We want to build a driverless field robot that hoes sugar beet. It's for organic growers: they can't spray, hand weeding eats their margin, and a tractor packs the wet spring soil. Rows are 450 mm apart. It has to hoe every gap, including the ones its own wheels run in, and gain at least 1.5 m of field per pass. Leave no more than 130 mm unhoed along a row, and clear plants 300 mm tall. Depth should be settable from 10 to 40 mm, and the tools must follow bumps of 50 mm up or down. Lifted for the turn, they need 150 mm under them.

Reckon with 800 N of soil drag in total at 0.62 m/s, up a 5 percent slope, with 100 kg on the tool carrier on top of the hoes. Farm gates are 3 m wide and it drives through them straight. Keep it under 550 kg empty. Electrics must be IP65. Growers have our 48 V, 6 A chargers in the shed. Moving between fields on firm tracks, it should manage 2.5 hours on battery alone. How it gets through an eight-hour hoeing day is up to you; short stops are fine. It needs a stop button that works even when the computer has hung.

We'll make five a year, so no money for tooling, and I'd like parts and shop work under 25,000 euros each. We're an ordinary small farm-machinery builder: welding, lathes, mills, saws, a press brake and paint in house, and regular suppliers for castings, forgings, mouldings, gears, cut sheet, circuit boards and catalogue parts.

**Design reasoning**

**What the soil and the gate ask for**

My mass budget is 415 kg, but the parts add up to about 475 kg, so I size the drives for 575 kg with the payload. At a rolling resistance of 0.12 that is 5.63 kN x 0.12 = 675 N. With the hoes it makes 1,475 N on the level and 1,756 N up 5 percent. On two wheels of 305 mm radius, each needs 225 Nm, or 268 Nm on the slope.

The wheels must run in row gaps, and whatever they roll over has to be hoed by the pass beside it. With four hoed gaps the track is five pitches, 2,250 mm, and each pass gains 1,800 mm. Three gaps would gain only 1,350 mm. Five would need a 2,700 mm track, and with the axle ends 163 mm outside each wheel's middle that is 3.03 m, too wide for the gate.

**Steering without steering motors**

Two driven wheels in front steer by their speed difference, and two free casters follow. Four driven and steered wheels would hold a side slope better, but they need six more gearmotors, the dearest mechanical parts here. The price aim rules them out.

**A frame that bolts together**

Two side frames, each with its wheel between two plates, are joined by a ladder at the front, a beam in the middle and a rail at the tail. These are 100 x 100 x 4 tubes of 6063 aluminium, 10.9 m in all and 45 kg. The same section in steel weighs 130 kg and takes the machine to 560 kg. Thinner steel could match the weight, but would need coating inside and out.

A bolt through a tube would crush it, so 72 sleeves carry the clamping force. The side plates are 4 mm stainless 304: they live in mud and need no paint. Folded channels join them in pairs. Their underside rises at 30 degrees, which leaves the 600 mm caster wheel about 20 mm when it swings beneath.

**Getting torque to a wheel between two rows**

A motor in line with the axle is simplest, but the 272 mm gearmotor would stick out 387 mm from the wheel's middle, at axle height. The next row is 225 mm away. So the motor lies across the frame above the tyre, at 807 mm, and a chain brings the power down.

A 750 W motor gives 2.39 Nm at 3,000 rpm. Through 60:1 and 12 to 31 teeth, less 19 percent losses, that is 300 Nm at the wheel and 0.62 m/s. The controller limits the peak to 400 Nm. The chain then pulls 400 / 0.0785 = 5.1 kN against 38 kN to break it. An acetal idler in a slot takes up wear.

The axle is 35 mm, of 42CrMo4. The chain runs 40 mm outside the middle of the outer bearing, which carries about 6 kN of chain load at peak. That bearing is a double-row 3207 in a turned housing. It cannot swivel, so the axle keeps the thin plate square; a self-aligning unit there would let the plate tip. The inner end runs in a self-aligning flange unit, with a 6 mm doubler behind it.

**Lifting the hoes, and letting them float**

A parallelogram with 500 mm links keeps the toolbar level. A self-locking screw actuator with 200 mm of stroke turns it 33 degrees and lowers the bar 270 mm. At the worst point each newton at the bar costs 1.37 N at the actuator. The payload and my estimate of 60 kg for bar, hoes and half the links come to 1.6 kN, so it holds 2.2 kN of its rated 2.5 kN.

Each of the four row units hangs on its own sprung parallelogram and rides on a gauge wheel. Links of 250 mm swinging 14 degrees each way give 60 mm up and down. The gauge wheel's axle bolt slides 20 mm either way in slots to set the depth. A 340 mm sweep leaves 110 mm along the row.

**Power for a whole day**

Hoeing takes 1,475 N x 0.62 m/s = 0.91 kW at the soil, about 1.4 kW from the supply. Eight hours is 11 kWh. In lead-acid that weighs about 280 kg; in lithium it would take something like a fifth of the parts money. A mower engine with a 2 kW generator is far cheaper. Two 24 V, 22 Ah packs in series buffer it and take the 48 V charger.

The stop button acts through a safety relay. It drops two contactors in series, cuts the lift's supply, applies both wheel brakes and shorts the ignition, with no software in the path. Two satellite antennas 1,100 mm apart give position and heading, and two feelers sense the outer rows. Motor and battery cables run along the middle beam. The motors plug in from inboard; the battery and stop cables enter the side frames through glands. The fuel hose falls all the way to the engine.

**Made for five a year**

Nothing needs a mould, die or pattern. Sheet parts are laser cut, and folded where they need flanges. Tubes are sawn and drilled in jigs. Shafts, hubs and housings are turned from bar. The lift's links, the toolbar and the hoe frames are cut and welded from S355, then coated. Motors, bearings, wheels, tines, engine and all electronics but the safety board come from catalogues.

**Putting it together and taking a wheel out**

The ladder is bolted first. Each side frame is built on its outer plate, drive and caster included, and slides onto the rails from the end, with the beam between the two. The rail clamps have slots, so they stand back until the rail bolts draw them up. Then come the rear rail, chains, lift, hoes, generator set, boxes and antennas. To change a tyre, the axle is drawn out on the sprocket side, and the wheel, with its air let out, drops from between the plates. A lever on each motor lifts the brake for towing.

**Check against the brief**

- Every gap: met, as each gap a wheel runs in is hoed by the pass beside it; the field's edge takes an extra pass. Field per pass: met, 1,800 mm. Unhoed strip: met, 110 mm.
- Plant height: met over the rows, 341 mm under the lift links at full stroke, apart from the feelers, which are meant to touch. Beside the rows, the axle ends at 305 mm height come within 52 mm of a row's middle and will brush wide leaves. So will the chain covers, which must reach below the chain at 305 - 86 = 219 mm. Can the buyer accept that?
- Depth: met, 5 to 45 mm. Bumps: met down to 35 mm depth, with 60 mm each way at 25 mm; for shallower work the bar is set higher. Missed at 40 mm depth, where only 45 mm is left downward. The gauge wheel's slots and the tine seat must sit 10 mm lower: 45 + 10 = 55 mm, with 185 - 10 = 175 mm left when lifted.
- Lifted clearance: met, 185 mm under the shares.
- Gate: met, 2,670 mm with the casters straight. Swung outward they reach 3.36 m, so no turning in the gate.
- Mass: about 475 kg by adding up the parts, under the limit but over my budget; to be weighed.
- Drag, speed and slope: met for torque, 268 of 300 Nm. Grip is to be tested: the tyres must pull about 0.4 of their load.
- Payload: met when still, on my weight estimate. With the tools lifted, bumps above about 1.4 g pass the actuator's 3 kN peak: to be tested. It needs a stronger actuator, sized on measured bumps and perhaps slower, and a locking pin for work under the raised tools.
- IP65: motors, actuator, sensors and lamps are rated for it; the drilled boxes are to be tested. Generator, battery packs and antennas carry no rating, which is still to be settled with their suppliers. Engine, chains and battery bays are open.
- Charger: met. Battery travel: to be tested. 1,056 Wh over 2.5 hours allows at most 420 W, enough on firm tracks but not in soft soil.
- Eight-hour day: to be tested. At roughly a litre an hour the tank, listed as 1.7 litres but drawn with room for only 1.2, needs filling every hour or so. Pouring petrol beside a hot engine that often risks fire: it needs about 10 litres, a quarter more than eight hours' use, filled cold, and a stronger shelf.
- Stop button: met in the circuit, but there is only one, at the left front. The other three corners need one each, in series.
- Price: not costed. Two drives, the engine and untooled parts serve it.

Weak spots: the chains have no guard, which must be settled before people work beside the machine. Each needs a fixed cover over chain and sprockets. Nor does anything sense a person ahead: a pressure-sensitive bumper must trip the safety relay, its depth worked out from the stopping distance. A full lift takes 200 / 7 = 29 s, so the robot waits at the row's end. I estimate 140 MPa in the outer plate at the idler slot at peak torque in reverse, and about 5 mm of lean on a 10 degree side slope. Both are to be measured.

**Open points**

The machine as drawn doesn't have these changes yet.

- Holding up release: chain covers, bumper, stop buttons, actuator with its pin, tank, and the lower gauge slots and tine seats.

design.py (build123d, millimetres) builds the pieces and their assembly, and ends with product, the parts list, where each made piece names the folder of its shop programs. Its other words: bodies: what moves as one, the first standing still; joins: how the copies of a body hold; joints: a tree, each at 0 in the pose drawn; holds_by: the pair that keeps a setting, or hand, or load; stops: copies that meet at the end of a range; loops: pins that close a linkage; couples: gears, screws, belts and cables; rolls: how it runs on the floor; springs: their two ends; cables: drawn only; order: each copy with the way it comes from, and how far; show: about six seconds of the product at work; along: threaded on before the wire is fixed; digs: goes into the ground; carries: the load of its use; yearly: how many are made in a year; spec: the ratings, loads, sizes and flows of such a product; drives: what moves each axis; tools: tool points with their payload. Part 1 of 5:

FILE: design.py
"""Autonomous field robot for row crops: two chain-driven wheels, two casters and a hoe lift.

x runs from the ladder to the tail, y across (left is -y), z up; it drives toward -x.
Within a side frame, u is the distance outboard from the wheel's middle plane.
"""

import math
from contextlib import contextmanager

from build123d import *


SIDES = {"left": -1, "right": 1}
TRACK, ROW_PITCH = 2250, 450
HOLE = {3: 3.4, 4: 4.5, 5: 5.5, 6: 6.6, 8: 9, 10: 11, 12: 13.5, 14: 15.5}  # clearance holes
PITCH = {3: 0.5, 4: 0.7, 5: 0.8, 6: 1, 8: 1.25, 10: 1.5, 12: 1.75, 14: 2, 16: 2, 20: 1.5, 22: 1.5, 25: 1.5, 28: 1.5, 40: 1.5}
EDGE = 0.5  # lead-in on turned ends and bores

# Ladder and cross members
RAIL, RAIL_WALL, RAIL_R, RAIL_LENGTH = 100, 4, 4, 2660
LADDER_Z, LADDER_HEIGHT = 540, 500
TOP_Z = LADDER_Z + LADDER_HEIGHT
RAIL_ZS = (LADDER_Z + RAIL / 2, TOP_Z - RAIL / 2)
UPRIGHT_YS = (-500, 0, 500)
STRAP_T = 3
BOLT_RISE, STRAP_BOLT_Y, CLAMP_BOLT_U = 22, 32, 80
SPARE_US = (137, 177)  # holes for a wider track
SMALL_HOLES_Y = -585
CRUSH_D, CRUSH_HOLE = 14, 14.5  # a sleeve round each bolt through a tube goes in by one wall and seats on the other
RAIL_CAP_T, RAIL_CAP_DEPTH = 5, 18
BEAM_X, BEAM_Z = 760, 955  # the beam under the antenna posts
CROSS_BOLT_X = 25  # bolts stand so far to each side of a cross tube's middle
BEAM_FLANGE, BEAM_FLANGE_Z, BEAM_FLANGE_T = (210, 135), 942, 8
BEAM_BOLT_X, BEAM_BOLT_ZS = 87, (895, 937, 979)
REAR_RAIL_X, REAR_RAIL_Z, REAR_BOLT_U = 1775, 775, 60
SHIM_T = 1  # the rear rail goes between the swivel channels with this much play; a shim of 0.5, 1 or 1.5 fills it

# Side frames
SIDE_WIDTH, SIDE_T, PLATE_T = 230, 4, 3
OUTSIDE, INSIDE = SIDE_WIDTH / 2, SIDE_WIDTH / 2 - SIDE_T
NOTCH_PLAY = 1
RIDGE_X, ROOF_ANGLE, TAIL_X = 760, 7, 1722
KNEE, KNEE_R, BELLY_ANGLE = (1420, 680), 60, 30
NOSE_X, NOSE_R = 386, 165
WINDOW = [(402, 388, 10), (545, 388, 30), (1320, 792, 60), (728, 858, 150), (264, 578, 45)]  # x, z, corner radius
ACCESS_HOLES = [(322, 919, 24), (375, 926, 14), (426, 919, 24)]  # x, z, diameter
FLANGE_BOLT = 22  # from a channel's web to the bolts in its flanges
FLANGE_HEIGHT = 40
FRONT_FLANGE, FRONT_RELIEF = 113, 4
FRONT_BOLT_XS, FRONT_BOLT_ZS = (26, 88), (668, 912)
CLAMP_HEIGHT, CLAMP_FLANGE, CLAMP_BOLT_XS = 90, 135, (135, 215)
CLAMP_SLIDE = 3  # the clamps' slots: they stand back while a side frame is slid on, and the rail's bolts draw them up
TIE_X, TIE_LENGTH, TIE_PITCH, TIE_ZS = 543, 150, 55, (864, 998)
SPACERS, SPACER_D, SPACER_THREAD = [(BEAM_X + BEAM_BOLT_X, BEAM_BOLT_ZS[1]), (1123, 897), (1228, 897)], 20, 20
PAN_X, PAN_LENGTH, PAN_BOLT_START, PAN_BOLT_PITCH, PAN_BOLTS = 760, 853, 73, 77, 9
LID_T, LID_SKIRT, LID_SCREW_DROP, LID_GAP = 2, 19, 12, 3
FRONT_LID_SCREWS, REAR_LID_SCREWS = (280, 640), (140, 520, 900)
LID_TAB, LID_TAB_AT = (70, 46), (-15, 7)  # a tab to lift the front lid by; its middle from the screw that holds it
CABLE_ENTRIES, ENTRY_HOLE = [(135, 890), (930, 950)], 20.5
STOP_Z, STOP_HOLE, STOP_DISC, STOP_DISC_T = 867, 22.3, 85, 1.5
STOP_D, STOP_NECK, STOP_COLLAR, STOP_COLLAR_H, STOP_HEAD, STOP_HEAD_H, STOP_RISE, STOP_TRAVEL = 22, 13, 29.5, 11, 40, 19, 39, 5
STOP_PANEL, STOP_NUT, STOP_NUT_H, STOP_DEEP, STOP_BLOCK, STOP_GRIP, STOP_GRIP_X = 2, 29, 6, 47, 44, 14, 10  # behind the plate
BLANK = (155, 42, 2)
SOCKET_AT, SOCKET_FLANGE, SOCKET_THREAD = (38, 791), 55, 28

# A battery pack in each side frame
BATTERY, BATTERY_START = (362, 167, 77), 428
TERMINAL_COVER, TERMINAL_Z, BATTERY_SOCKET, BATTERY_SOCKET_X = (350, 10, 28), 59, (24, 40, 20), 150
HOLD_WIDTH, HOLD_T, HOLD_FOOT, HOLD_Y, FRAME_WIDTH, FRAME_T, BATTERY_PLAY = 40, 3, 36, 60, 190, 8, 1.5
PAD, PAD_T, PAD_SQUEEZE, PAD_INSET = (80, HOLD_WIDTH), 10, 3, 45
HOLD_RISE = BATTERY[2] + PAD_T - PAD_SQUEEZE - FRAME_T
PAN_DRAIN = (310, 125)  # under the pack, so that its frame holds no water

# Drive
AXLE_AT, TYRE_D, TYRE_WIDTH, LUG_HEIGHT, LUGS = (420, 305), 610, 168, 22, 15
RIM_D, RIM_WIDTH, RIM_T, RIM_DISC_T = 305, 127, 2.5, 4  # 12 x 5 inch
STUD_CIRCLE, RIM_PILOT, RIM_HOLE, RIM_SEAT_D = 140, 94, 16, 20  # farm rim 5 / 94 / 140 with 60 degree cone seats
WHEEL_BOLT, WHEEL_BOLT_PITCH, WHEEL_BOLT_LENGTH, WHEEL_BOLT_COLLAR, WHEEL_BOLT_HEX, WHEEL_BOLT_HEAD = 14, 1.5, 20, 24, 19, 16
AXLE_BORE, AXLE_D, AXLE_FROM, AXLE_TO, AXLE_THREAD = 35, 34.96, -158, 149, 26
KEY, KEY_FLOOR, KEYWAY_TOP, HUB_KEY_LENGTH = (36, 10, 8), 12.5, 20.8, 63  # DIN 6885 B
UNIT_A, UNIT_W, UNIT_E, UNIT_HOLE, UNIT_G, UNIT_HUB, UNIT_I = 161, 90, 130, 16, 15, 34, 19  # UCFL207 housing: length, width, bolt spacing, hole, flange, height, ball row
UNIT_SEAT, UNIT_BO, UNIT_RIM, UNIT_B, UNIT_RING_FROM = 72, 20, 46.1, 42.9, 1.5  # its insert: outer ring and width, inner ring, width and start
UNIT_GRUB, UNIT_KEY, UNIT_END = 8, 4, 7
UNIT_RING_TO = UNIT_RING_FROM + UNIT_B
DOUBLER, DOUBLER_T, AXLE_HOLE = (200, 130), 6, 62
AXLE_BEARING_D, AXLE_BEARING_WIDTH, AXLE_BEARING_RING, AXLE_BEARING_CORNER = 72, 27, 45.4, 1.1  # 3207-2RS, beside the sprocket
AXLE_BALL_CIRCLE, AXLE_BALL, AXLE_BALL_ROWS = 53.5, 11, 12  # its two rows of balls
AXLE_BEARING_U, AXLE_SEAT_D = INSIDE - AXLE_BEARING_WIDTH, 35.01  # k5 on the axle and H7 in the housing
CARTRIDGE_D, CARTRIDGE_T, CARTRIDGE_BOSS_D, CARTRIDGE_LENGTH, CARTRIDGE_CIRCLE, CARTRIDGE_SCREWS = 125, 12, 90, 35, 104, 6  # that housing
CARTRIDGE_SPIGOT_D, CARTRIDGE_SPIGOT, CARTRIDGE_BORE, CARTRIDGE_PLAY = 80, 3.5, 65, 0.3
CLIP_GROOVE_D, CLIP_GROOVE, CLIP_T, CLIP_WIDTH, CLIP_LUG, CLIP_GAP, CLIP_HOLE = 75, 2.65, 2.5, 6.4, 7.8, 9.6, 3  # DIN 472, 72 x 2.5
HUB_PILOT, HUB_PILOT_LENGTH, HUB_FLANGE_D, HUB_FLANGE_T, HUB_BOSS_D, HUB_COUNTERSINK = 93.8, 6, 170, 15, 60, 17
HUB_U, HUB_LENGTH = RIM_DISC_T / 2 - HUB_PILOT_LENGTH, 64
SLEEVE_D, SLEEVE_WALL, SLEEVE_LENGTH = 42.4, 3.2, HUB_U + OUTSIDE + UNIT_RING_FROM
CARRIER_U, CARRIER_END = AXLE_BEARING_U + AXLE_BEARING_WIDTH, 150
CARRIER_NOSE_D, CARRIER_NOSE = 45, 2  # it bears on the inner ring alone
CARRIER_D, CARRIER_T, CARRIER_BOSS_D, CARRIER_CIRCLE, SPROCKET_BORE = 125, 8, 54.8, 98, 55
END_WASHER_D, END_WASHER_T = 46, 6
CHAIN_PITCH, CHAIN_LINKS, ROLLER_D, CHAIN_INSIDE, CHAIN_PLATE, CHAIN_HEIGHT = 15.875, 90, 10.16, 9.53, 2.4, 15  # sealed chain 530, on ISO 606 10A teeth
PINION_TEETH, WHEEL_TEETH, TOOTH_T = 12, 31, 8.7
TOOTH_RISE, TOOTH_RELIEF, TOOTH_SIDE_R = 4, 2, 16  # ISO 606: tips over the pitch circle, and their relief at each side with its radius
CHAIN_U = CARRIER_END - CARRIER_T - TOOTH_T / 2
PINION_HUB_D, PINION_LENGTH, PINION_SCREW_Z = 44, 30, 17
IDLER_Z, IDLER_D, IDLER_WIDTH, IDLER_BORE = 530, 50, 22, 20.2
IDLER_SLOT, IDLER_TAKE_UP, IDLER_NUT, IDLER_NUT_T = 72, 25, (40, 26), 10  # the slot lies ahead of the idler and takes up two pitches of wear
STUD_BASE_D, STUD_BASE, STUD_D, STUD_LENGTH = 36, 11.5, 20, 34
MOTOR_AT, MOTOR_PLATE_D, MOTOR_PLATE_T, MOTOR_PLATE_CIRCLE = (233, 807), 180, 6, 150
MOTOR_D, GEARBOX_LENGTH, MOTOR_LENGTH, BRAKE_LENGTH, COVER_LENGTH, GEAR_RATIO = 100, 100, 110, 36, 62, 60
GEARBOX_PILOT, GEARBOX_CIRCLE, SHAFT_D, SHAFT_LENGTH = 60, 80, 25, 48
SMALL_KEY, SMALL_KEY_FLOOR, SMALL_KEYWAY_TOP, SMALL_KEY_Z = (32, 8, 7), 8.5, 15.8, 30  # DIN 6885
MOTOR_PLUG_X, MOTOR_PLUG_LENGTH = 24, 18
RELEASE_Y, RELEASE_STEM, RELEASE_WING = 32, 8, (32, 9, 14)  # a quarter turn of this lever lifts the brake for towing
COLLAR_D, COLLAR_T, COLLAR_CIRCLE = 140, 6, 122

# Casters
KINGPIN_X, TRAIL, CASTER_D, CASTER_WIDTH = 1660, 255, 600, 100
SWIVEL_FROM, SWIVEL_BOLT_XS, TONGUE_WIDTH = 1590, (1615, 1665), 200
HOUSING_D, HOUSING_SPIGOT_D, HOUSING_SPIGOT, HOUSING_BORE, HOUSING_CIRCLE, HOUSING_THREAD = 110, 72, 2.5, 55, 90, 19
HOUSING_Z, HOUSING_HEIGHT = REAR_RAIL_Z - RAIL / 2, RAIL + SHIM_T
TAPER_BORE, TAPER_D, TAPER_WIDTH, TAPER_CUP, TAPER_CONE = 30, 62, 17.25, 14, 16  # 30206
CUP_SEAT_D, CUP_ZS = 61.97, (26.25, 82)  # the cups' shoulders above the housing's lower face
SEAL_BORE, SEAL_WIDTH = 40, 7
CAP_T, CAP_D, CAP_HEIGHT, CAP_BORE, CAP_DEPTH = 4, 60, 20, 50, 16
CAP_RING, CAP_CORD, CAP_RECESS_D, CAP_RECESS = 64, 2.5, 69.2, 1.5  # O-ring on the housing's spigot
CROWN_Z, CROWN_T, CROWN_FROM, CROWN_TO = 646, 10, -55, 190
FORK_INSIDE, LEG_T, LEG_SHOULDER_Z, LEG_EYE_R = 210, 5, 545, 32
LEG_WINDOW = [(85, 600, 14), (165, 600, 14), (205, 375, 10), (85, 520, 20)]  # x from the kingpin, z, corner radius
KINGPIN_FLANGE_D, KINGPIN_FLANGE_T, KINGPIN_CIRCLE, KINGPIN_PILOT_D, KINGPIN_PILOT = 90, 12, 68, 30, 6
KINGPIN_SHOULDER = HOUSING_Z + CUP_ZS[0] - TAPER_WIDTH - CROWN_Z
KINGPIN_NUT_Z = HOUSING_Z + CUP_ZS[1] + TAPER_WIDTH - CROWN_Z
KINGPIN_SEATS, KINGPIN_THREAD, KINGPIN_NUT_T = (30.02, 29.98), 25, 9  # tight below, sliding above
KINGPIN_WAIST, KINGPIN_SEAT_END, KINGPIN_LENGTH = KINGPIN_SHOULDER + TAPER_CONE + 1, KINGPIN_NUT_Z - 4, KINGPIN_NUT_Z + 12
CASTER_RIM_D, CASTER_RIM_WIDTH, CASTER_RIM_DEPTH, SPOKES, SPOKE_D = 406, 84, 14, 32, 2.3  # 20 x 4 inch
SHELL_D, SHELL_LENGTH, SHELL_FLANGE_D, SHELL_FLANGE_U = 56, 170, 88, 58
BALL_BORE, BALL_D, BALL_WIDTH, BALL_RING, BALL_SEAT_D = 20, 47, 14, 28.6, 46.98  # 6204-2RS
BALL_CIRCLE, BALL = 34.5, 8  # its row of balls
CASTER_AXLE_D, CASTER_SEAT_D, CASTER_SPACER_D, CASTER_SPACER_BORE, PIN_THREAD = 25, 19.99, 28, 20.2, 22
CASTER_SHOULDER_U = SHELL_LENGTH / 2 - BALL_WIDTH
CASTER_SPACER_LENGTH = (FORK_INSIDE - SHELL_LENGTH) / 2
CASTER_AXLE_LENGTH = FORK_INSIDE - 1

# Tail lamps
LAMP_U, LAMP_BOLT_U, BEACON_X, TAIL_LAMP_X = 152, 36, 1755, 1828
LAMP_BRACKET_T, LAMP_BRACKET_WIDTH, LAMP_STEP_X, LAMP_STEP, LAMP_BRACKET_END = 4, 96, 1790, 42, 1865
BEACON_D, BEACON_BASE, BEACON_HEIGHT, BEACON_EAR_T = 54, 28, 78, 4
TAIL_LAMP, TAIL_LAMP_SCREW_Y = (62, 76, 72), 22

# Lift
PIVOT_X, PIVOT_ZS, LINK_LENGTH = 600, (640, 860), 500
CHEEK_INSIDE, CHEEK_T, CHEEK_RIM = 200, 8, 22
PIVOT_PIN_D, BUSH_BORE, BUSH_D, BUSH_LENGTH, BUSH_FLANGE_D, BUSH_FLANGE_T = 19.9, 20, 23, 20, 30, 1.5
LINK_TUBE_D, LINK_TUBE_BORE, LINK_TUBE_LENGTH, BUSH_SEAT_D = 35, 21, 196, 22.92
LINK_WIDTH, LINK_T, LINK_U, ARM_T, ARM_ROOT_R, EYE_R = 56, 6, 52, 8, 38, 14
WELD_PLAY = 0.4  # of a plate's hole on the round precision tube that it is welded to
BOX_PLAY, BOX_CORNER_RELIEF = 1.2, 2  # the same on a square tube, whose size strays by 0.5 and whose corner radius by 1.2
FOOT_AT, ACTUATOR_ANGLE, ACTUATOR_SHUT, STROKE = (216, 1073), 31, 367, 200
ACTUATOR_D, ACTUATOR_TUBE, ROD_D, CLEVIS_D, CLEVIS_SLOT, CLEVIS_DEPTH, CLEVIS_PIN_D = 40, (45, 300), 20, 24, 8.4, 34, 10
FOOT_T, LUG_ROOT, ROD_GUIDE = 6, 70, 40
TOOLBAR_AT, TOOLBAR, TOOLBAR_WALL, TOOLBAR_R, TOOLBAR_LENGTH = (1195, 730), 50, 3, 6, 1800
SENSOR_LUG_T, SENSOR_LUG_RIM, SENSOR_LUG_EDGE, BAR_SADDLE_YS = 8, 13, 18, (-540, -360, 360, 540)
SENSOR, SENSOR_X, SENSOR_LUG_Y, SENSOR_SCREW, SENSOR_THREAD = (56, 50, 62), -55, 872, 20, 12
WAND_D, WAND_HUB, WAND_KNEE, WAND_LENGTH, WAND_SET, WAND_SWING = 10, 16, 250, 380, 40, 10  # lowered, the tip runs beside the outer row

# Row units, drawn hanging on their stops: a sprung parallelogram carries a gauge wheel, and behind it a share on a spring tine
# A pass hoes four row gaps and the next lies four rows on, so that each gap in which a wheel runs is hoed by the pass beside it.
HOE_YS = [(k + 0.5) * ROW_PITCH for k in range(-2, 2)]
HOE_INSIDE, HOE_PLATE_T, HOE_RIM = 60, 4, 16
HOE_ARM_HEIGHT, HOE_ARM_WALL, HOE_ARM_R, HOE_ARM_LAP = 40, 2, 4, 28
HOE_CLAMP, HOE_CLAMP_T, U_BOLT_Y, U_BOLT_SPAN, U_BOLT_RISE, U_BOLT_THREAD = (90, 118), 8, 45, 62, 48, 30  # slackened, a unit slides along the bar to suit the rows
FLOAT_X, FLOAT_LINK, FLOAT_SPACING, FLOAT_ANGLE = 780, 250, 110, 14  # the links swing so far to each side of level: 60 mm
FLOAT_BAR, FLOAT_BAR_U, FLOAT_BOSS_D, FLOAT_BOSS_BORE, FLOAT_BOSS_LENGTH, FLOAT_STOP = 36, 14, 25, 15.93, 57, 50
FLOAT_PIN_D, FLOAT_BUSH_BORE, FLOAT_BUSH_D, FLOAT_BUSH_LENGTH, FLOAT_FLANGE_D, FLOAT_FLANGE_T = 13.9, 14, 16, 11, 22, 1
ANCHOR_D, ANCHOR_LENGTH, ANCHOR_INSET = 8, 46, 30
SPRING_D, SPRING_WIRE, SPRING_HOOK_R = 22, 3, 7
GAUGE_AT, GAUGE_D, GAUGE_WIDTH, GAUGE_RIM_D, GAUGE_HUB_D, GAUGE_SLEEVE_D, DEPTH_SETTING = (900, 310), 200, 50, 140, 42, 20, 20
HOE_DEPTH = 25  # with the gauge wheel in the middle of its slots
TOUCHDOWN = 155  # the stroke at which the gauge wheels meet level ground
SHARE_AT = (985, GAUGE_AT[1] - GAUGE_D / 2 - HOE_DEPTH)
SHARE_WIDTH, SHARE_LENGTH, SHARE_T, SHARE_WING, SHARE_SWEEP, SHARE_PITCH, SHARE_BEVEL, SHARE_LAND = 340, 190, 4, 45, 47, 15, 10, 0.4
STEM_AT, STEM_ANGLE, STEM_LENGTH, STEM_ROOT, STEM_BOLTS = (50, 10), 40, 105, 6, (45, 90)
TINE_WIDTH, TINE_T, TINE_FOOT, TINE_BOW_R, TINE_LOOP_R, TINE_HEAD, TINE_BOLTS = 32, 10, (25, 115), 120, 42, 80, (30, 62)
TINE_SEAT, TINE_SEAT_T, CARRIER_WINDOW_AT, CARRIER_WINDOW_D, CARRIER_TAIL = 64, 10, (1020, 418), 60, 38

# Bearers, boxes and what is in them
BOX_X, BOX_Y, BOX, BOX_WALL, BOX_HEIGHT, BOX_LID_HEIGHT, BOX_SCREW = 490, 285, 300, 3, 168, 14, 138
BEARER, BEARER_WALL, BEARER_R, BEARER_Y = (40, 80), 3, 3, 125
BEARER_FROM, SHORT_BEARER_TO, LONG_BEARER_TO = BOX_X - 190, BEAM_X + RAIL / 2, REAR_RAIL_X + RAIL / 2
BEARER_TOP = BEAM_Z - RAIL / 2
BOX_POST, BOX_LIP, GASKET, GROOVE = 21, (3, 5), (2.3, 2.5), (3.6, 2)  # widths and heights
BOX_BOLT_X, BOX_FOOT, BOX_FOOT_T, BOSS_D, BOSS_THREAD = 170, 30, 6, 16, 13  # feet outside and blind bosses: no screw passes the walls
CHASSIS, CHASSIS_T, CHASSIS_CORNER, CHASSIS_SCREWS = 280, 6, 36, [(-130.5, 22.5), (130.5, -60), (130.5, 60)]
ISOLATOR_AT, ISOLATOR_THREAD, ISOLATOR_DEPTH, ISOLATOR_D, ISOLATOR_T, ISOLATOR_STEM = (-60, 100), 40, 45, 62, 8, 14
CHASSIS_TOP = BEARER_TOP + BOX_WALL + CHASSIS_T
GLAND_RISE, GLAND_PITCH, GLANDS, GLAND_BORE, GLAND_LENGTH, GLAND_THREAD = 140, 32, 8, 13, 26, 9
TWIN, TWIN_GLANDS = 3.6, {"control": (1, 2, 5, 7), "power": (0, 3, 5)}  # where two cables share a gland, each lies so far off its axis
UNIT_EAR, UNIT_EAR_T = 13, 3
POWER_UNITS = {"Motor controller": ((130, 66, 38), [(55, -74), (55, 74)]), "Contactor": ((86, 56, 70), [(-80, -70), (60, 0)]), "Main fuse": ((100, 32, 36), [(-80, -10)]),
               "Charge fuse": ((80, 32, 36), [(-70, 32)]), "Return busbar": ((100, 26, 24), [(-80, 70)]), "Battery shunt": ((80, 24, 24), [(-65, 105)])}  # size, places
CONTROL_UNITS = {"Computer": ((136, 104, 46), [(-68, -50)]), "Converter": ((130, 66, 36), [(-68, 62)]), "Lift driver": ((96, 54, 28), [(70, 72)]), "Safety relay": ((124, 23, 84), [(40, -120)])}
RIB, RIB_PITCH, RIBS = (4, 6, 150), 20, 13  # on the boxes' outboard walls
PANEL_RISE, RESET_COLLAR, RESET_DEPTH = 125, 38, 36  # the reset button and the charging socket on the boxes' front walls
REGULATOR, REGULATOR_AT, REGULATOR_BASE_T, REGULATOR_CASE, REGULATOR_EAR, REGULATOR_FINS = (260, 112, 75), (1100, 962), 6, 28, 24, 18  # on the tank shelf's far side
BOARD, BOARD_AT, BOARD_T, BOARD_HOLE_INSET, STANDOFF, PLUG_HEIGHT = (110, 90), (70, -35), 1.6, 5, 10, 9.5
BOARD_PLUGS = {"supply": (-36, 37), "stop": (-16, 37), "engine": (16, 37), "lamps": (36, 37), "bus": (-36, -37), "sensors": (-16, -37), "link": (25, -37)}
RECEIVER_AT, RECEIVER, RECEIVER_POSTS, RECEIVER_POST_D, RECEIVER_POST, RECEIVER_THREAD = (0, 82), (120, 100, 56), (70, 56), 16, 108, 14
TOMMY_D = 4  # a bar through this hole turns a post onto its stud
WHIP_AT, WHIP_LENGTH = (30, -85), 140
LID_TOP = BEARER_TOP + BOX_HEIGHT + BOX_LID_HEIGHT

# Generator set
ENGINE_X, ENGINE_CIRCLE, ENGINE_FOOT_D, ENGINE_FOOT_T, CRANK_D = 1610, 203, 230, 15, 22.2  # a mower engine's 8 inch circle and 7/8 inch shaft
CRANKCASE_D, SHROUD_Z, SHROUD_D, SHROUD_TOP, ENGINE_HEIGHT = 160, 125, 260, 203, 233
FUEL_INLET, FUEL_OUTLET_Z, BARB_D, BARB = (-190, -50, 70), 22, 9, 16  # the carburettor lies under the tank's floor
SILENCER, SILENCER_AT = (110, 60, 112), (130, -170, 68)
GENERATOR_D, GENERATOR_LENGTH, GENERATOR_FLANGE_T, CRANK_KEY = 170, 130, 8, (31.75, 4.76, 4.76)  # the 3/16 inch key of that shaft
CRANK_KEY_FLOOR, CRANK_KEYWAY_TOP = 8.5, 13.4  # ANSI B17.1
MOUNT_D, MOUNT_HEIGHT, MOUNT_PLATE, MOUNT_THREAD, MOUNT_XS = 40, 30, 2, 10, (-135, 80)
DECK_FROM, DECK_TO, DECK_WIDTH, DECK_T, DECK_HOLE = -160, 130, 300, 4, 60
DECK_Z = BEARER_TOP + MOUNT_HEIGHT
SHELF_FROM, SHELF_TO, SHELF_TAIL, SHELF_Z, SHELF_T, SHELF_DEPTH, SHELF_TAIL_DROP = 950, 1250, 1420, 1030, 3, 185, 100
SHELF_BOLT_XS, SHELF_BOLT_Z = (1000, 1370), BEARER_TOP - BEARER[1] / 2
TANK_AT, TANK_BASE, TANK_TOP, TANK_HEIGHT, TANK_SCREW, TANK_NECK_AT, TANK_CAP_D = (1195, -375), (84, 84), (122, 108), 158, 24, (-32, 24), 46

# Antennas
POST_Y, POST, POST_WALL, POST_R, POST_TOP = 550, 90, 3, 3, 1288
POST_FOOT, POST_FOOT_T, POST_BOLT_Y, POST_DRAIN_Z = (110, 170), 8, 68, 10
POST_Z = BEAM_Z + RAIL / 2 + POST_FOOT_T
POST_HEAD, POST_HEAD_T, POST_HEAD_THREAD = 83.6, 20, 15
ADAPTER_D, ADAPTER_T, ADAPTER_STUD = 65, 24, 20
ADAPTER_RELIEF, ADAPTER_RELIEFS = 4, (13, 12.6)  # width, and diameters below and above
ANTENNA_THREAD, ANTENNA_PITCH = 15.875, 25.4 / 11  # 5/8-11 UNC survey mount
ANTENNA_D, ANTENNA_NECK, ANTENNA_HEIGHT, ANTENNA_PLUG_R = 185, 12, 90, 62

# Harness
CORE, LANE, HARNESS_Y = 6, 13, 880
SADDLE_SPANS, SADDLE_WIDTH, SADDLE_FOOT, SADDLE_HEIGHT, SADDLE_LIFT = (16, 56), 20, 12, 14, 8
HARNESS_Z, LAMP_CABLE_Z = 948, 800
BEAM_SADDLE_YS, STOP_SADDLE_YS, RAIL_SADDLE_YS = (-820, -650, -480, 650, 820), (-850, -600), (-880, -640, -80, 240, 560, 880)

BOTTOM = (Align.CENTER, Align.CENTER, Align.MIN)
TOP = (Align.CENTER, Align.CENTER, Align.MAX)


# ---------------------------------------------------------------- places worked out from the sizes

def polar(radius, angle, centre=(0, 0)):
    return centre[0] + radius * math.cos(math.radians(angle)), centre[1] + radius * math.sin(math.radians(angle))


def circle_of(diameter, count, start=0, centre=(0, 0)):
    return [polar(diameter / 2, start + 360 * k / count, centre) for k in range(count)]


def grid(xs, ys):
    return [(x, y) for x in xs for y in ys]


def both(value, middle=0):
    return middle - value, middle + value


def belly_z(x):
    return KNEE[1] - (KNEE[0] - x) * math.tan(math.radians(BELLY_ANGLE))


def on_belly(along, rise):
    return polar(rise, BELLY_ANGLE + 90, polar(along, BELLY_ANGLE, (PAN_X, belly_z(PAN_X))))


def on_roof(along, drop):
    """A point of the rear lid, from its upper face at the ridge."""
    return polar(2 * LID_T - drop, 90 - ROOF_ANGLE, polar(along, -ROOF_ANGLE, (RIDGE_X, TOP_Z)))


def pitch_radius(teeth):
    return CHAIN_PITCH / 2 / math.sin(math.pi / teeth)


def chain_path(idler_x):
    """For the wheel sprocket, the pinion and the idler: centre, radius, the angles at which the chain runs on and off, degrees a link, and the free run that follows."""
    wheels = [(AXLE_AT, pitch_radius(WHEEL_TEETH)), (MOTOR_AT, pitch_radius(PINION_TEETH)), ((idler_x, IDLER_Z), (IDLER_D + CHAIN_HEIGHT) / 2)]
    runs = []
    for (a, ra), (b, rb) in zip(wheels, wheels[1:] + wheels[:1]):
        span = math.dist(a, b)
        runs.append((math.degrees(math.atan2(b[1] - a[1], b[0] - a[0]) - math.acos((ra - rb) / span)), math.sqrt(span ** 2 - (ra - rb) ** 2)))
    return [(centre, r, runs[k - 1][0], runs[k - 1][0] + (runs[k][0] - runs[k - 1][0]) % 360, 2 * math.degrees(math.asin(CHAIN_PITCH / 2 / r)), runs[k][1]) for k, (centre, r) in enumerate(wheels)]


def taut_idler_x():
    """Where the idler takes up all of the chain's slack."""
    tight, slack = MOTOR_AT[0] - IDLER_D / 2, MOTOR_AT[0] + IDLER_D
    for _ in range(30):
        x = (tight + slack) / 2
        links = sum((off - on) / step + run / CHAIN_PITCH for _, _, on, off, step, run in chain_path(x))
        tight, slack = (x, slack) if links > CHAIN_LINKS else (tight, x)
    return x


def chain_pins():
    """The pins' places, and the angle of the first pin on each wheel."""
    pins, phases, lead = [], [], 0
    for centre, r, on, off, step, run in chain_path(IDLER_X):
        phases.append(on + lead * step)
        while lead * step < off - on:
            pins.append(polar(r, on + lead * step, centre))
            lead += 1
        lead -= (off - on) / step
        while lead * CHAIN_PITCH < run:
            pins.append(polar(lead * CHAIN_PITCH, off + 90, polar(r, off, centre)))
            lead += 1
        lead -= run / CHAIN_PITCH
    return pins[:CHAIN_LINKS], phases


IDLER_X = taut_idler_x()
WHEEL_PHASE, PINION_PHASE, _ = chain_pins()[1]
ROD_EYE = polar(ACTUATOR_SHUT, ACTUATOR_ANGLE, FOOT_AT)
ARM_EYE = (ROD_EYE[0] - PIVOT_X, ROD_EYE[1] - PIVOT_ZS[1])
PAN_BOLT_XS = [PAN_BOLT_START + k * PAN_BOLT_PITCH for k in range(PAN_BOLTS)]
HOLD_X, HOLD_BOLT_XS = BATTERY_START + BATTERY[0] / 2, both(BATTERY[0] / 2 + HOLD_FOOT - 14)
HOLD_BOLTS = grid(HOLD_BOLT_XS, both(HOLD_Y))
WAND_AT = (0, -SENSOR[2] / 2, SENSOR[1] / 2)
HOE_ARM_Z = TOOLBAR_AT[1] + TOOLBAR / 2 + HOE_CLAMP_T
HOE_ARM_FROM, HOE_ARM_TO = FLOAT_X - HOE_RIM - 8, TOOLBAR_AT[0] + HOE_CLAMP[0] / 2 - 8
FLOAT_Z = HOE_ARM_Z - FLOAT_BAR / 2 - polar(FLOAT_LINK, FLOAT_ANGLE)[1]  # fully up, the upper link meets the arm
HEAD_PIVOTS = [(FLOAT_X, FLOAT_Z), (FLOAT_X, FLOAT_Z - FLOAT_SPACING)]
CARRIER_PIVOTS = [polar(FLOAT_LINK, -FLOAT_ANGLE, pivot) for pivot in HEAD_PIVOTS]
FLOAT_STOP_AT = polar((FLOAT_BAR + FLOAT_PIN_D) / 2, -90 - FLOAT_ANGLE, polar(FLOAT_STOP, -FLOAT_ANGLE, HEAD_PIVOTS[0]))
ANCHORS = [polar(FLOAT_LINK - ANCHOR_INSET, -FLOAT_ANGLE, HEAD_PIVOTS[0]), polar(ANCHOR_INSET, -FLOAT_ANGLE, HEAD_PIVOTS[1])]
TINE_TOE, TINE_HEEL = [polar(TINE_T / 2, STEM_ANGLE - 90, polar(along, STEM_ANGLE, STEM_AT)) for along in TINE_FOOT]  # from the share's point
TINE_BOW = polar(TINE_BOW_R, STEM_ANGLE + 90, TINE_HEEL)
TINE_NECK = (TINE_BOW[0], TINE_BOW[1] + TINE_BOW_R - 2 * TINE_LOOP_R)
TINE_SEAT_AT = (SHARE_AT[0] + TINE_NECK[0] + sum(TINE_BOLTS) / 2, SHARE_AT[1] + TINE_NECK[1] - TINE_T / 2 - TINE_SEAT_T)
SEAT_BOLTS = grid(both((TINE_BOLTS[1] - TINE_BOLTS[0]) / 2), [0])
STEM = Plane(Pos(STEM_AT[0], 0, STEM_AT[1]) * Rot(0, -STEM_ANGLE, 0))
SWIVEL_BOLT_ZS = (HOUSING_Z - FLANGE_BOLT, HOUSING_Z + HOUSING_HEIGHT + FLANGE_BOLT)
CHANNEL_BOLTS = {"front plate": grid(FRONT_BOLT_XS, FRONT_BOLT_ZS),
                 "clamps": grid(CLAMP_BOLT_XS, [z for rail in RAIL_ZS for z in both(BOLT_RISE, rail)]),
                 "ties": grid((TIE_X - TIE_PITCH, TIE_X, TIE_X + TIE_PITCH), TIE_ZS),
                 "pan": [on_belly(x, FLANGE_BOLT) for x in PAN_BOLT_XS],
                 "swivel": grid(SWIVEL_BOLT_XS, SWIVEL_BOLT_ZS)}
BEAM_BOLTS = grid(both(BEAM_BOLT_X, BEAM_X), BEAM_BOLT_ZS)
LID_SCREWS = [(x, TOP_Z + 2 * LID_T - LID_SCREW_DROP) for x in FRONT_LID_SCREWS] + [on_roof(x, LID_SCREW_DROP) for x in REAR_LID_SCREWS]
CARTRIDGE_HOLES = circle_of(CARTRIDGE_CIRCLE, CARTRIDGE_SCREWS, 0, AXLE_AT)
MOTOR_PLATE_BOLTS = circle_of(MOTOR_PLATE_CIRCLE, 4, 45, MOTOR_AT)
COLLAR_SCREWS = circle_of(COLLAR_CIRCLE, 3, 90, MOTOR_AT)
BEARER_YS = {name: both(BEARER_Y, side * BOX_Y) for name, side in SIDES.items()}
RAIL_BOLTS = grid([y for middle in UPRIGHT_YS for y in both(STRAP_BOLT_Y, middle)] + [y for middle in both(TRACK / 2) for y in both(CLAMP_BOLT_U, middle)], both(BOLT_RISE))
HANGER_BOLTS = grid(both(CROSS_BOLT_X), [y for pair in BEARER_YS.values() for y in pair])
POST_BOLTS = grid(both(CROSS_BOLT_X), [y for middle in both(POST_Y) for y in both(POST_BOLT_Y, middle)])
REAR_BOLTS = grid(both(CROSS_BOLT_X), [y for middle in both(TRACK / 2) for y in both(REAR_BOLT_U, middle)] + list(BEARER_YS["left"]))
REAR_BOLTS += grid([BEACON_X - REAR_RAIL_X], [y for middle in both(TRACK / 2 + LAMP_U) for y in both(LAMP_BOLT_U, middle)])
SHORT_BEARER_BOLTS = grid([*both(BOX_BOLT_X, BOX_X), *both(CROSS_BOLT_X, BEAM_X)], [0])
LONG_BEARER_BOLTS = SHORT_BEARER_BOLTS + grid([ENGINE_X + x for x in MOUNT_XS], [0])
BEARER_TAIL_BOLTS = grid(both(CROSS_BOLT_X, REAR_RAIL_X), [0])
GLAND_YS = [(k - (GLANDS - 1) / 2) * GLAND_PITCH for k in range(GLANDS)]
BOARD_HOLES = grid((0, *both(BOARD[0] / 2 - BOARD_HOLE_INSET)), both(BOARD[1] / 2 - BOARD_HOLE_INSET))
RECEIVER_HOLES = grid(both(RECEIVER_POSTS[0] / 2), both(RECEIVER_POSTS[1] / 2))
LID_STUDS = [(RECEIVER_AT[0] + x, RECEIVER_AT[1] + y) for x, y in RECEIVER_HOLES]
REGULATOR_BOLTS = grid(both((REGULATOR[0] - REGULATOR_EAR) / 2), both(REGULATOR[1] / 4))


def unit_screws(units):
    return [(x, y) for size, spots in units.values() for at in spots for x, y in grid(both((size[0] - UNIT_EAR) / 2, at[0]), [at[1]])]


# ---------------------------------------------------------------- sketches that several pieces share

def tube_section(plane, width, height, wall, radius):
    with BuildSketch(plane) as section:
        RectangleRounded(width, height, radius)
        if radius > wall:
            RectangleRounded(width - 2 * wall, height - 2 * wall, radius - wall, mode=Mode.SUBTRACT)
        else:
            Rectangle(width - 2 * wall, height - 2 * wall, mode=Mode.SUBTRACT)
    return section.sketch


def folded(plane, middle_line, thickness):
    """The section of a bent sheet; every inside radius is one thickness."""
    with BuildSketch(plane) as section:
        with BuildLine():
            FilletPolyline(*middle_line, radius=1.5 * thickness)
        trace(line_width=thickness)
    return section.sketch


def channel(start, width, height, thickness):
    """A U across y at x = start, with its web's outer face on z = 0."""
    y = (width - thickness) / 2
    return folded(Plane.YZ.offset(start), [(-y, height), (-y, thickness / 2), (y, thickness / 2), (y, height)], thickness)


def rounded(corners, plane=Plane.XY):
    """A polygon of (x, y, corner radius)."""
    with BuildSketch(plane) as outline:
        Polygon(*[c[:2] for c in corners], align=None)
        for x, y, radius in corners:
            if radius:
                fillet(outline.vertices().sort_by_distance((x, y, 0))[0], radius)
    return outline.sketch


def holes(spots, diameter, plane=Plane.XY):
    with BuildSketch(plane) as circles:
        with Locations(*spots):
            Circle(diameter / 2)
    return circles.sketch


def lever(a, ra, b, rb):
    """Two circles and the tangents between them."""
    way, spread = math.degrees(math.atan2(b[1] - a[1], b[0] - a[0])), math.degrees(math.acos((ra - rb) / math.dist(a, b)))
    with BuildSketch() as outline:
        with BuildLine():
            ThreePointArc(polar(ra, way + spread, a), polar(ra, way + 180, a), polar(ra, way - spread, a))
            Line(polar(ra, way - spread, a), polar(rb, way - spread, b))
            ThreePointArc(polar(rb, way - spread, b), polar(rb, way, b), polar(rb, way + spread, b))
            Line(polar(rb, way + spread, b), polar(ra, way + spread, a))
        make_face()
    return outline.sketch


def steps(*sections):
    """Half the section of a round piece, from (diameter, from z, to z) in rising order."""
    with BuildSketch(Plane.XZ) as section:
        Polygon((0, sections[0][1]), *[(d / 2, z) for d, *span in sections for z in span], (0, sections[-1][2]), align=None)
    return section.sketch


def rims(part, *spots):
    """The circular edges about z at these (diameter, z)."""
    return [e for e in part.edges().filter_by(GeomType.CIRCLE) if any(abs(2 * e.radius - d) < 0.005 and (e.arc_center - Vector(0, 0, z)).length < 0.005 for d, z in spots)]


def tapped_hole(thread, depth):
    """A blind thread down from z = 0: four pitches of core hole under it, and the drill's point."""
    core, floor = (thread - PITCH[thread]) / 2, depth + 4 * PITCH[thread]
    with BuildPart() as hole:
        with BuildSketch(Plane.XZ):
            Polygon((0, 0), (thread / 2, 0), (thread / 2, -depth), (core, -depth), (core, -floor), (0, -floor - 0.6 * core), align=None)
        revolve(axis=Axis.Z)
    return hole.part


def ring(outer, bore, low, high):
    with BuildPart() as part:
        with Locations((0, 0, low)):
            Cylinder(outer / 2, high - low, align=BOTTOM)
            Cylinder(bore / 2, high - low, align=BOTTOM, mode=Mode.SUBTRACT)
    return part.part


def sleeve_holes(spots, mouth, plane=Plane.XY):
    """Bolt holes across a tube, widened for the sleeves in the wall that lies at mouth."""
    with BuildPart() as drilled:
        extrude(holes(spots, HOLE[8], plane), abs(mouth), both=True)
        extrude(holes(spots, CRUSH_HOLE, plane), mouth)
    return drilled.part


def tapped_rod(diameter, length, thread, depth):
    with BuildPart() as rod:
        Cylinder(diameter / 2, length, align=BOTTOM)
        chamfer(rod.edges().filter_by(GeomType.CIRCLE), EDGE)
        with Locations(Pos(0, 0, length), Rot(180, 0, 0)):
            add(tapped_hole(thread, depth), mode=Mode.SUBTRACT)
    return rod.part


# ---------------------------------------------------------------- ladder and cross members

def make_front_rail():
    with BuildPart() as rail:
        extrude(tube_section(Plane.XZ, RAIL, RAIL, RAIL_WALL, RAIL_R), RAIL_LENGTH / 2, both=True)
        add(sleeve_holes(RAIL_BOLTS, -RAIL / 2, Plane.YZ), mode=Mode.SUBTRACT)
        extrude(holes(grid([y for u in SPARE_US for y in both(TRACK / 2 + u)], both(BOLT_RISE)), HOLE[8], Plane.YZ), RAIL, both=True, mode=Mode.SUBTRACT)
        extrude(holes(grid([SMALL_HOLES_Y], both(BOLT_RISE)), HOLE[6], Plane.YZ), -RAIL, mode=Mode.SUBTRACT)
    return rail.part


def make_rail_sleeve():
    return ring(CRUSH_D, HOLE[8], RAIL_WALL - RAIL, 0)


def make_upright():
    with BuildPart() as upright:
        extrude(tube_section(Plane.XY, RAIL, RAIL, RAIL_WALL, RAIL_R), LADDER_HEIGHT / 2 - RAIL, both=True)
    return upright.part


def make_upright_strap():
    with BuildPart() as strap:
        with BuildSketch():
            RectangleRounded(RAIL, LADDER_HEIGHT, 3)
            with GridLocations(0, LADDER_HEIGHT - RAIL, 1, 2):
                with GridLocations(2 * STRAP_BOLT_Y, 2 * BOLT_RISE, 2, 2):
                    Circle(HOLE[8] / 2, mode=Mode.SUBTRACT)
        extrude(amount=STRAP_T)
    return strap.part


def make_rail_cap():
    """The ribs that are squeezed into the tube are drawn as a plain skirt"""
    inside = RAIL - 2 * RAIL_WALL
    with BuildPart() as cap:
        with BuildSketch():
            RectangleRounded(RAIL, RAIL, RAIL_R)
        extrude(amount=RAIL_CAP_T)
        fillet(cap.faces().sort_by(Axis.Z)[-1].edges(), 2)
        extrude(tube_section(Plane.XY, inside, inside, 2, 4), -RAIL_CAP_DEPTH)
    return cap.part


def make_middle_beam():
    with BuildPart() as beam:
        extrude(tube_section(Plane.XZ, RAIL, RAIL, RAIL_WALL, RAIL_R), TRACK / 2 - OUTSIDE - BEAM_FLANGE_T, both=True)
        add(sleeve_holes(HANGER_BOLTS, -RAIL / 2), mode=Mode.SUBTRACT)
        add(sleeve_holes(POST_BOLTS, RAIL / 2), mode=Mode.SUBTRACT)
    return beam.part


def make_beam_flange():
    with BuildPart() as flange:
        with BuildSketch():
            RectangleRounded(*BEAM_FLANGE, 14)
            with Locations(*[(x - BEAM_X, z - BEAM_FLANGE_Z) for x, z in BEAM_BOLTS]):
                Circle(HOLE[8] / 2, mode=Mode.SUBTRACT)
        extrude(amount=BEAM_FLANGE_T)
    return flange.part


def make_rear_rail():
    with BuildPart() as rail:
        extrude(tube_section(Plane.XZ, RAIL, RAIL, RAIL_WALL, RAIL_R), RAIL_LENGTH / 2, both=True)
        add(sleeve_holes(REAR_BOLTS, RAIL / 2), mode=Mode.SUBTRACT)
    return rail.part


# ---------------------------------------------------------------- side frames

def side_plate_blank():
    """The outline, the window and the holes that the outer and the inner plate share."""
    back, low, high = RAIL + NOTCH_PLAY, LADDER_Z + RAIL + NOTCH_PLAY, TOP_Z - RAIL - NOTCH_PLAY
    tail_z = TOP_Z - (TAIL_X - RIDGE_X) * math.tan(math.radians(ROOF_ANGLE))
    with BuildSketch() as blank:
        add(rounded([(0, low, 0), (back, low, 2), (back, LADDER_Z, 0), (NOSE_X, belly_z(NOSE_X), NOSE_R), (*KNEE, KNEE_R), (TAIL_X, KNEE[1], 5),
                     (TAIL_X, tail_z, 3), (RIDGE_X, TOP_Z, 0), (back, TOP_Z, 0), (back, high, 2), (0, high, 0)]))
        add(rounded(WINDOW), mode=Mode.SUBTRACT)
        add(holes([spot for row in CHANNEL_BOLTS.values() for spot in row] + SPACERS, HOLE[8]), mode=Mode.SUBTRACT)
        add(holes(LID_SCREWS, 4), mode=Mode.SUBTRACT)  # M4
    return blank.sketch


def make_outer_plate():
    with BuildPart() as plate:
        with BuildSketch():
            add(side_plate_blank())
            add(holes([AXLE_AT], CARTRIDGE_SPIGOT_D + CARTRIDGE_PLAY), mode=Mode.SUBTRACT)
            add(holes(CARTRIDGE_HOLES, HOLE[8]), mode=Mode.SUBTRACT)
            add(holes([MOTOR_AT], MOTOR_D + 2), mode=Mode.SUBTRACT)
            add(holes(MOTOR_PLATE_BOLTS, HOLE[8]), mode=Mode.SUBTRACT)
            add(holes([SOCKET_AT], SOCKET_THREAD + 1), mode=Mode.SUBTRACT)
            for x, z, diameter in ACCESS_HOLES:
                add(holes([(x, z)], diameter), mode=Mode.SUBTRACT)
            with Locations((round(IDLER_X) - IDLER_TAKE_UP, IDLER_Z)):
                SlotOverall(IDLER_SLOT, HOLE[10], mode=Mode.SUBTRACT)
        extrude(amount=SIDE_T)
    return plate.part


def make_inner_plate():
    with BuildPart() as plate:
        with BuildSketch():
            add(side_plate_blank())
            add(holes([AXLE_AT], AXLE_HOLE), mode=Mode.SUBTRACT)
            add(holes(circle_of(UNIT_E, 2, 0, AXLE_AT), HOLE[14]), mode=Mode.SUBTRACT)
            add(holes([MOTOR_AT], MOTOR_D + 6), mode=Mode.SUBTRACT)
            add(holes(COLLAR_SCREWS, 4), mode=Mode.SUBTRACT)  # M4
            add(holes([spot for spot in BEAM_BOLTS if spot not in SPACERS], HOLE[8]), mode=Mode.SUBTRACT)
            add(holes(CABLE_ENTRIES, ENTRY_HOLE), mode=Mode.SUBTRACT)
        extrude(amount=SIDE_T)
    return plate.part


def make_front_plate():
    """x is the height over the ladder's middle; the flanges go in between the side plates."""
    middle, half = LADDER_Z + LADDER_HEIGHT / 2, LADDER_HEIGHT / 2 - RAIL - FRONT_RELIEF
    with BuildPart() as plate:
        extrude(channel(-half, 2 * INSIDE, FRONT_FLANGE, PLATE_T), 2 * half)
        with BuildSketch():
            Rectangle(LADDER_HEIGHT - RAIL, 2 * (INSIDE - 2 * PLATE_T))
            with GridLocations(LADDER_HEIGHT - RAIL, 0, 2, 1):
                RectangleRounded(RAIL, SIDE_WIDTH, 2)
        extrude(amount=PLATE_T)
        extrude(holes(grid([z - middle for rail in RAIL_ZS for z in both(BOLT_RISE, rail)], both(CLAMP_BOLT_U)), HOLE[8]), PLATE_T, mode=Mode.SUBTRACT)
        extrude(holes([(STOP_Z - middle, 0)], STOP_HOLE), PLATE_T, mode=Mode.SUBTRACT)
        extrude(holes([(z - middle, x + PLATE_T) for x, z in CHANNEL_BOLTS["front plate"]], HOLE[8], Plane.XZ), OUTSIDE, both=True, mode=Mode.SUBTRACT)
        extrude(holes([(SOCKET_AT[1] - middle, SOCKET_AT[0] + PLATE_T)], SOCKET_THREAD + 1, Plane.XZ), OUTSIDE, both=True, mode=Mode.SUBTRACT)
    return plate.part


def make_rail_clamp():
    with BuildPart() as clamp:
        extrude(channel(-CLAMP_HEIGHT / 2, 2 * INSIDE, CLAMP_FLANGE, PLATE_T), CLAMP_HEIGHT)
        extrude(holes(grid(both(BOLT_RISE), both(CLAMP_BOLT_U)), HOLE[8]), PLATE_T, mode=Mode.SUBTRACT)
        with BuildSketch(Plane.XZ):
            with Locations(*grid(both(BOLT_RISE), [x - RAIL for x in CLAMP_BOLT_XS])):
                SlotCenterToCenter(CLAMP_SLIDE, HOLE[8], rotation=90)
        extrude(amount=OUTSIDE, both=True, mode=Mode.SUBTRACT)
    return clamp.part


def make_tie_channel():
    with BuildPart() as tie:
        extrude(channel(-TIE_LENGTH / 2, 2 * INSIDE, FLANGE_HEIGHT, PLATE_T), TIE_LENGTH)
        extrude(holes(grid((-TIE_PITCH, 0, TIE_PITCH), [FLANGE_BOLT]), HOLE[8], Plane.XZ), OUTSIDE, both=True, mode=Mode.SUBTRACT)
    return tie.part


def make_belly_pan():
    with BuildPart() as pan:
        extrude(channel(0, 2 * INSIDE, FLANGE_HEIGHT, PLATE_T), PAN_LENGTH)
        extrude(holes(grid(PAN_BOLT_XS, [FLANGE_BOLT]), HOLE[8], Plane.XZ), OUTSIDE, both=True, mode=Mode.SUBTRACT)
        extrude(holes([(HOLD_X + x, y) for x, y in HOLD_BOLTS], HOLE[8]), PLATE_T, mode=Mode.SUBTRACT)
        with BuildSketch():
            with Locations((HOLD_X, 0)):
                RectangleRounded(*PAN_DRAIN, 20)
        extrude(amount=PLATE_T, mode=Mode.SUBTRACT)
    return pan.part

def make_swivel_channel():
    """About the kingpin; its tongue reaches back over the rear rail."""
    flanges = TAIL_X - 2 - SWIVEL_FROM
    with BuildPart() as seat:
        extrude(channel(SWIVEL_FROM - KINGPIN_X, 2 * INSIDE, FLANGE_HEIGHT, PLATE_T), flanges)
        with BuildSketch():
            RectangleRounded(REAR_RAIL_X + RAIL / 2 - KINGPIN_X, TONGUE_WIDTH, 8, align=(Align.MIN, Align.CENTER))
        extrude(amount=PLATE_T)
        extrude(holes([(0, 0)], HOUSING_SPIGOT_D + 0.4), PLATE_T, mode=Mode.SUBTRACT)
        extrude(holes(circle_of(HOUSING_CIRCLE, 4, 45) + grid(both(CROSS_BOLT_X, REAR_RAIL_X - KINGPIN_X), both(REAR_BOLT_U)), HOLE[8]), PLATE_T, mode=Mode.SUBTRACT)
        extrude(holes([(x - KINGPIN_X, FLANGE_BOLT) for x in SWIVEL_BOLT_XS], HOLE[8], Plane.XZ), OUTSIDE, both=True, mode=Mode.SUBTRACT)
    return seat.part


def make_rail_shim():
    with BuildPart() as shim:
        with BuildSketch():
            RectangleRounded(RAIL - 2 * RAIL_R, TONGUE_WIDTH, 8)
            add(holes(grid(both(CROSS_BOLT_X), both(REAR_BOLT_U)), HOLE[8]), mode=Mode.SUBTRACT)
        extrude(amount=SHIM_T)
    return shim.part


def make_spacer_rod():
    return tapped_rod(SPACER_D, 2 * INSIDE, 8, SPACER_THREAD)


def lid(skirt_from, skirt_to, lip_x, screws):
    """Upside down: a skirt along each side, and a lip across one end, whose outer face is at lip_x."""
    way = 1 if lip_x < skirt_from else -1
    lip, root = lip_x + way * LID_T / 2, (skirt_from + skirt_to) / 2
    with BuildPart() as part:
        extrude(channel(skirt_from, SIDE_WIDTH + 2 * LID_T, LID_SKIRT, LID_T), skirt_to - skirt_from)
        extrude(folded(Plane.XZ, [(lip, LID_SKIRT), (lip, LID_T / 2), (root, LID_T / 2)], LID_T), OUTSIDE - LID_T, both=True)
        extrude(holes(grid(screws, [LID_SCREW_DROP]), HOLE[4], Plane.XZ), SIDE_WIDTH, both=True, mode=Mode.SUBTRACT)
    return part.part


def make_front_lid():
    return lid(RAIL + LID_GAP, RIDGE_X, -PLATE_T - LID_T, FRONT_LID_SCREWS)


def make_lid_tab():
    with BuildPart() as tab:
        with BuildSketch():
            with Locations(LID_TAB_AT):
                RectangleRounded(*LID_TAB, 10)
            Circle(HOLE[4] / 2, mode=Mode.SUBTRACT)
        extrude(amount=LID_T)
    return tab.part


def make_rear_lid():
    length = round((TAIL_X - RIDGE_X) / math.cos(math.radians(ROOF_ANGLE)))
    return lid(LID_GAP, length, length + 2 * LID_GAP, REAR_LID_SCREWS)


def make_battery():
    """Two bonded blocks on their sides; terminals, link and fuse lie under the cover toward +y, and the socket looks up."""
    with BuildPart() as battery:
        Box(*BATTERY, align=BOTTOM)
        fillet(battery.edges().filter_by(Axis.Y), 4)
        with Locations((0, (BATTERY[1] + TERMINAL_COVER[1]) / 2, TERMINAL_Z)):
            Box(*TERMINAL_COVER)
        with Locations((BATTERY_SOCKET_X, 0, BATTERY[2])):
            Box(*BATTERY_SOCKET, align=BOTTOM)
    return battery.part


def make_battery_frame():
    with BuildPart() as frame:
        with BuildSketch():
            RectangleRounded(BATTERY[0] + 2 * HOLD_FOOT, FRAME_WIDTH, 8)
            Rectangle(BATTERY[0] + BATTERY_PLAY, BATTERY[1] + BATTERY_PLAY, mode=Mode.SUBTRACT)
            add(holes(HOLD_BOLTS, HOLE[8]), mode=Mode.SUBTRACT)
        extrude(amount=FRAME_T)
    return frame.part


def make_battery_strap():
    x, top = (BATTERY[0] + HOLD_T + BATTERY_PLAY) / 2, HOLD_RISE + HOLD_T / 2
    end = BATTERY[0] / 2 + HOLD_FOOT
    with BuildPart() as strap:
        extrude(folded(Plane.XZ, [(-end, HOLD_T / 2), (-x, HOLD_T / 2), (-x, top), (x, top), (x, HOLD_T / 2), (end, HOLD_T / 2)], HOLD_T), HOLD_WIDTH / 2, both=True)
        extrude(holes(grid(HOLD_BOLT_XS, [0]), HOLE[8]), HOLD_T, mode=Mode.SUBTRACT)
    return strap.part


def make_battery_pad():
    with BuildPart() as pad:
        Box(*PAD, PAD_T, align=TOP)
    return pad.part


def make_stop_disc():
    return ring(STOP_DISC, STOP_HOLE, 0, STOP_DISC_T)


def make_stop_body():
    with BuildPart() as body:
        Cylinder(STOP_COLLAR / 2, STOP_COLLAR_H, align=BOTTOM)
        fillet(body.edges().group_by(Axis.Z)[-1], 1.2)
        Cylinder(STOP_D / 2, STOP_NECK, align=TOP)
        with Locations((0, 0, STOP_COLLAR_H)):
            Cylinder(0.41 * STOP_D + 0.15, 2 * STOP_TRAVEL + 2, mode=Mode.SUBTRACT)  # the head's stem slides here
    return body.part


def make_stop_head():
    with BuildPart() as head:
        with Locations((0, 0, STOP_RISE)):
            Cylinder(STOP_HEAD / 2, STOP_HEAD_H, align=TOP)
        fillet(head.edges().group_by(Axis.Z)[-1], STOP_HEAD_H / 2)
        fillet(head.edges().group_by(Axis.Z)[0], 1.5)
        with Locations((0, 0, STOP_COLLAR_H - 0.8)):
            Cylinder(0.41 * STOP_D, STOP_RISE - STOP_COLLAR_H - 2, align=BOTTOM)
    return head.part


def make_stop_nut():
    with BuildPart() as nut:
        with Locations((0, 0, -STOP_PANEL - STOP_NUT_H / 2)):
            Cylinder(STOP_NUT / 2, STOP_NUT_H)
            with PolarLocations(STOP_NUT / 2, 12):
                Cylinder(0.05 * STOP_NUT, STOP_NUT_H, mode=Mode.SUBTRACT)
            Cylinder(STOP_D / 2, STOP_NUT_H, mode=Mode.SUBTRACT)
    return nut.part


def make_stop_contacts():
    with BuildPart() as contacts:
        with Locations((0, 0, -STOP_NECK)):
            Box(STOP_BLOCK, STOP_BLOCK, STOP_DEEP - STOP_NECK, align=TOP)
        fillet(contacts.edges().filter_by(Axis.Z), 6)
        with Locations(*[(x, 0, -STOP_DEEP) for x in both(STOP_GRIP_X)]):
            Cylinder(STOP_GRIP / 2, STOP_GRIP, align=TOP)  # cord grips
            Cylinder(CORE / 2 + 0.1, STOP_GRIP, align=TOP, mode=Mode.SUBTRACT)
    return contacts.part


def make_blanking_strip():
    with BuildPart() as strip:
        with BuildSketch():
            RectangleRounded(BLANK[0], BLANK[1], 3)
        extrude(amount=BLANK[2])
    return strip.part


def make_service_socket():
    with BuildPart() as socket:
        with BuildSketch():
            RectangleRounded(SOCKET_FLANGE, SOCKET_FLANGE, 4)
        extrude(amount=4)
        revolve(steps((SOCKET_THREAD, -20, 0), (42, 0, 9)), Axis.Z)  # barrel and dust cap
    return socket.part


def make_socket_nut():
    return ring(SOCKET_THREAD + 10, SOCKET_THREAD, 0, 6)


# ---------------------------------------------------------------- drive

def make_drive_tyre():
    """6.5/80-12 with chevron lugs. The valves of this and the caster's tyre are left off"""
    bead, crown, half, seat = RIM_D / 2, TYRE_D / 2 - LUG_HEIGHT, TYRE_WIDTH / 2 - 3, RIM_WIDTH / 2
    wall = [(bead, seat, 0), (bead + 18, seat, 0), (bead + 55, half, 60), (crown - 8, half, 28), (crown, 0, 0)]
    air = [(bead, seat - 12, 0), (bead + 20, seat - 12, 0), (bead + 58, half - 9, 50), (crown - 18, half - 9, 20), (crown - 11, 0, 0)]
    mirrored = lambda line: line + [(r, -z, f) for r, z, f in line[-2::-1]]
    tread = [(crown - 45, half - 4, 0), (crown - 30, half + 3, 0), (TYRE_D / 2, half + 3, 18)]
    tread += [(r, -z, f) for r, z, f in tread[::-1]]
    with BuildPart() as tyre:
        revolve(rounded(mirrored(wall), Plane.XZ), Axis.Z)
        for hand in (-1, 1):
            with BuildPart(mode=Mode.PRIVATE) as lug:
                revolve(rounded(tread, Plane.XZ), Axis.Z)
                outline = [(-22, -8), (6, -12), (74, half + 8), (42, half + 8)]
                extrude(rounded([(x, hand * z, 0) for x, z in outline], Plane.XZ), TYRE_D, dir=(0, -1, 0), mode=Mode.INTERSECT)
            with PolarLocations(0, LUGS, hand * 90 / LUGS):
                add(lug.part)
        revolve(rounded(mirrored(air), Plane.XZ), Axis.Z, mode=Mode.SUBTRACT)
    return tyre.part


def make_drive_rim():
    bead, seat, well = RIM_D / 2, RIM_WIDTH / 2, RIM_D / 2 - 14
    face = [(well, 22), (bead, 36), (bead, seat), (bead + 15, seat)]
    back = [(bead + 15, seat + RIM_T), (bead - RIM_T, seat + RIM_T), (bead - RIM_T, 37), (well - RIM_T, 23), (well - RIM_T, RIM_DISC_T / 2), (RIM_PILOT / 2, RIM_DISC_T / 2)]
    with BuildPart() as rim:
        with BuildSketch(Plane.XZ):
            Polygon(*face, *back, *[(r, -z) for r, z in (face + back)[::-1]], align=None)
        revolve(axis=Axis.Z)
        with PolarLocations(STUD_CIRCLE / 2, 5, 36):
            with Locations(Location((0, 0, -RIM_DISC_T / 2), (180, 0, 0))):
                CounterSinkHole(RIM_HOLE / 2, RIM_SEAT_D / 2, RIM_DISC_T, 60)
        with PolarLocations(108, 5):
            Hole(14)
    return rim.part


def make_wheel_bolt():
    """Its cone has the seat's diameter at z = 0."""
    z = lambda d: (d - RIM_SEAT_D) / 2 * math.tan(math.radians(60))
    shank, collar, top = WHEEL_BOLT / 2, WHEEL_BOLT_COLLAR / 2, z(WHEEL_BOLT_COLLAR)
    with BuildPart() as part:
        with BuildSketch(Plane.XZ):
            Polygon((0, -WHEEL_BOLT_LENGTH), (shank, -WHEEL_BOLT_LENGTH), (shank, z(WHEEL_BOLT)), (collar, top), (collar, top + 2), (0, top + 2), align=None)
        revolve(axis=Axis.Z)
        extrude(hexagon(WHEEL_BOLT_HEX, top), WHEEL_BOLT_HEAD - top)
    return part.part


def keyway(width, top):
    with BuildSketch() as slot:
        Rectangle(top, width, align=(Align.MIN, Align.CENTER))
    return slot.sketch
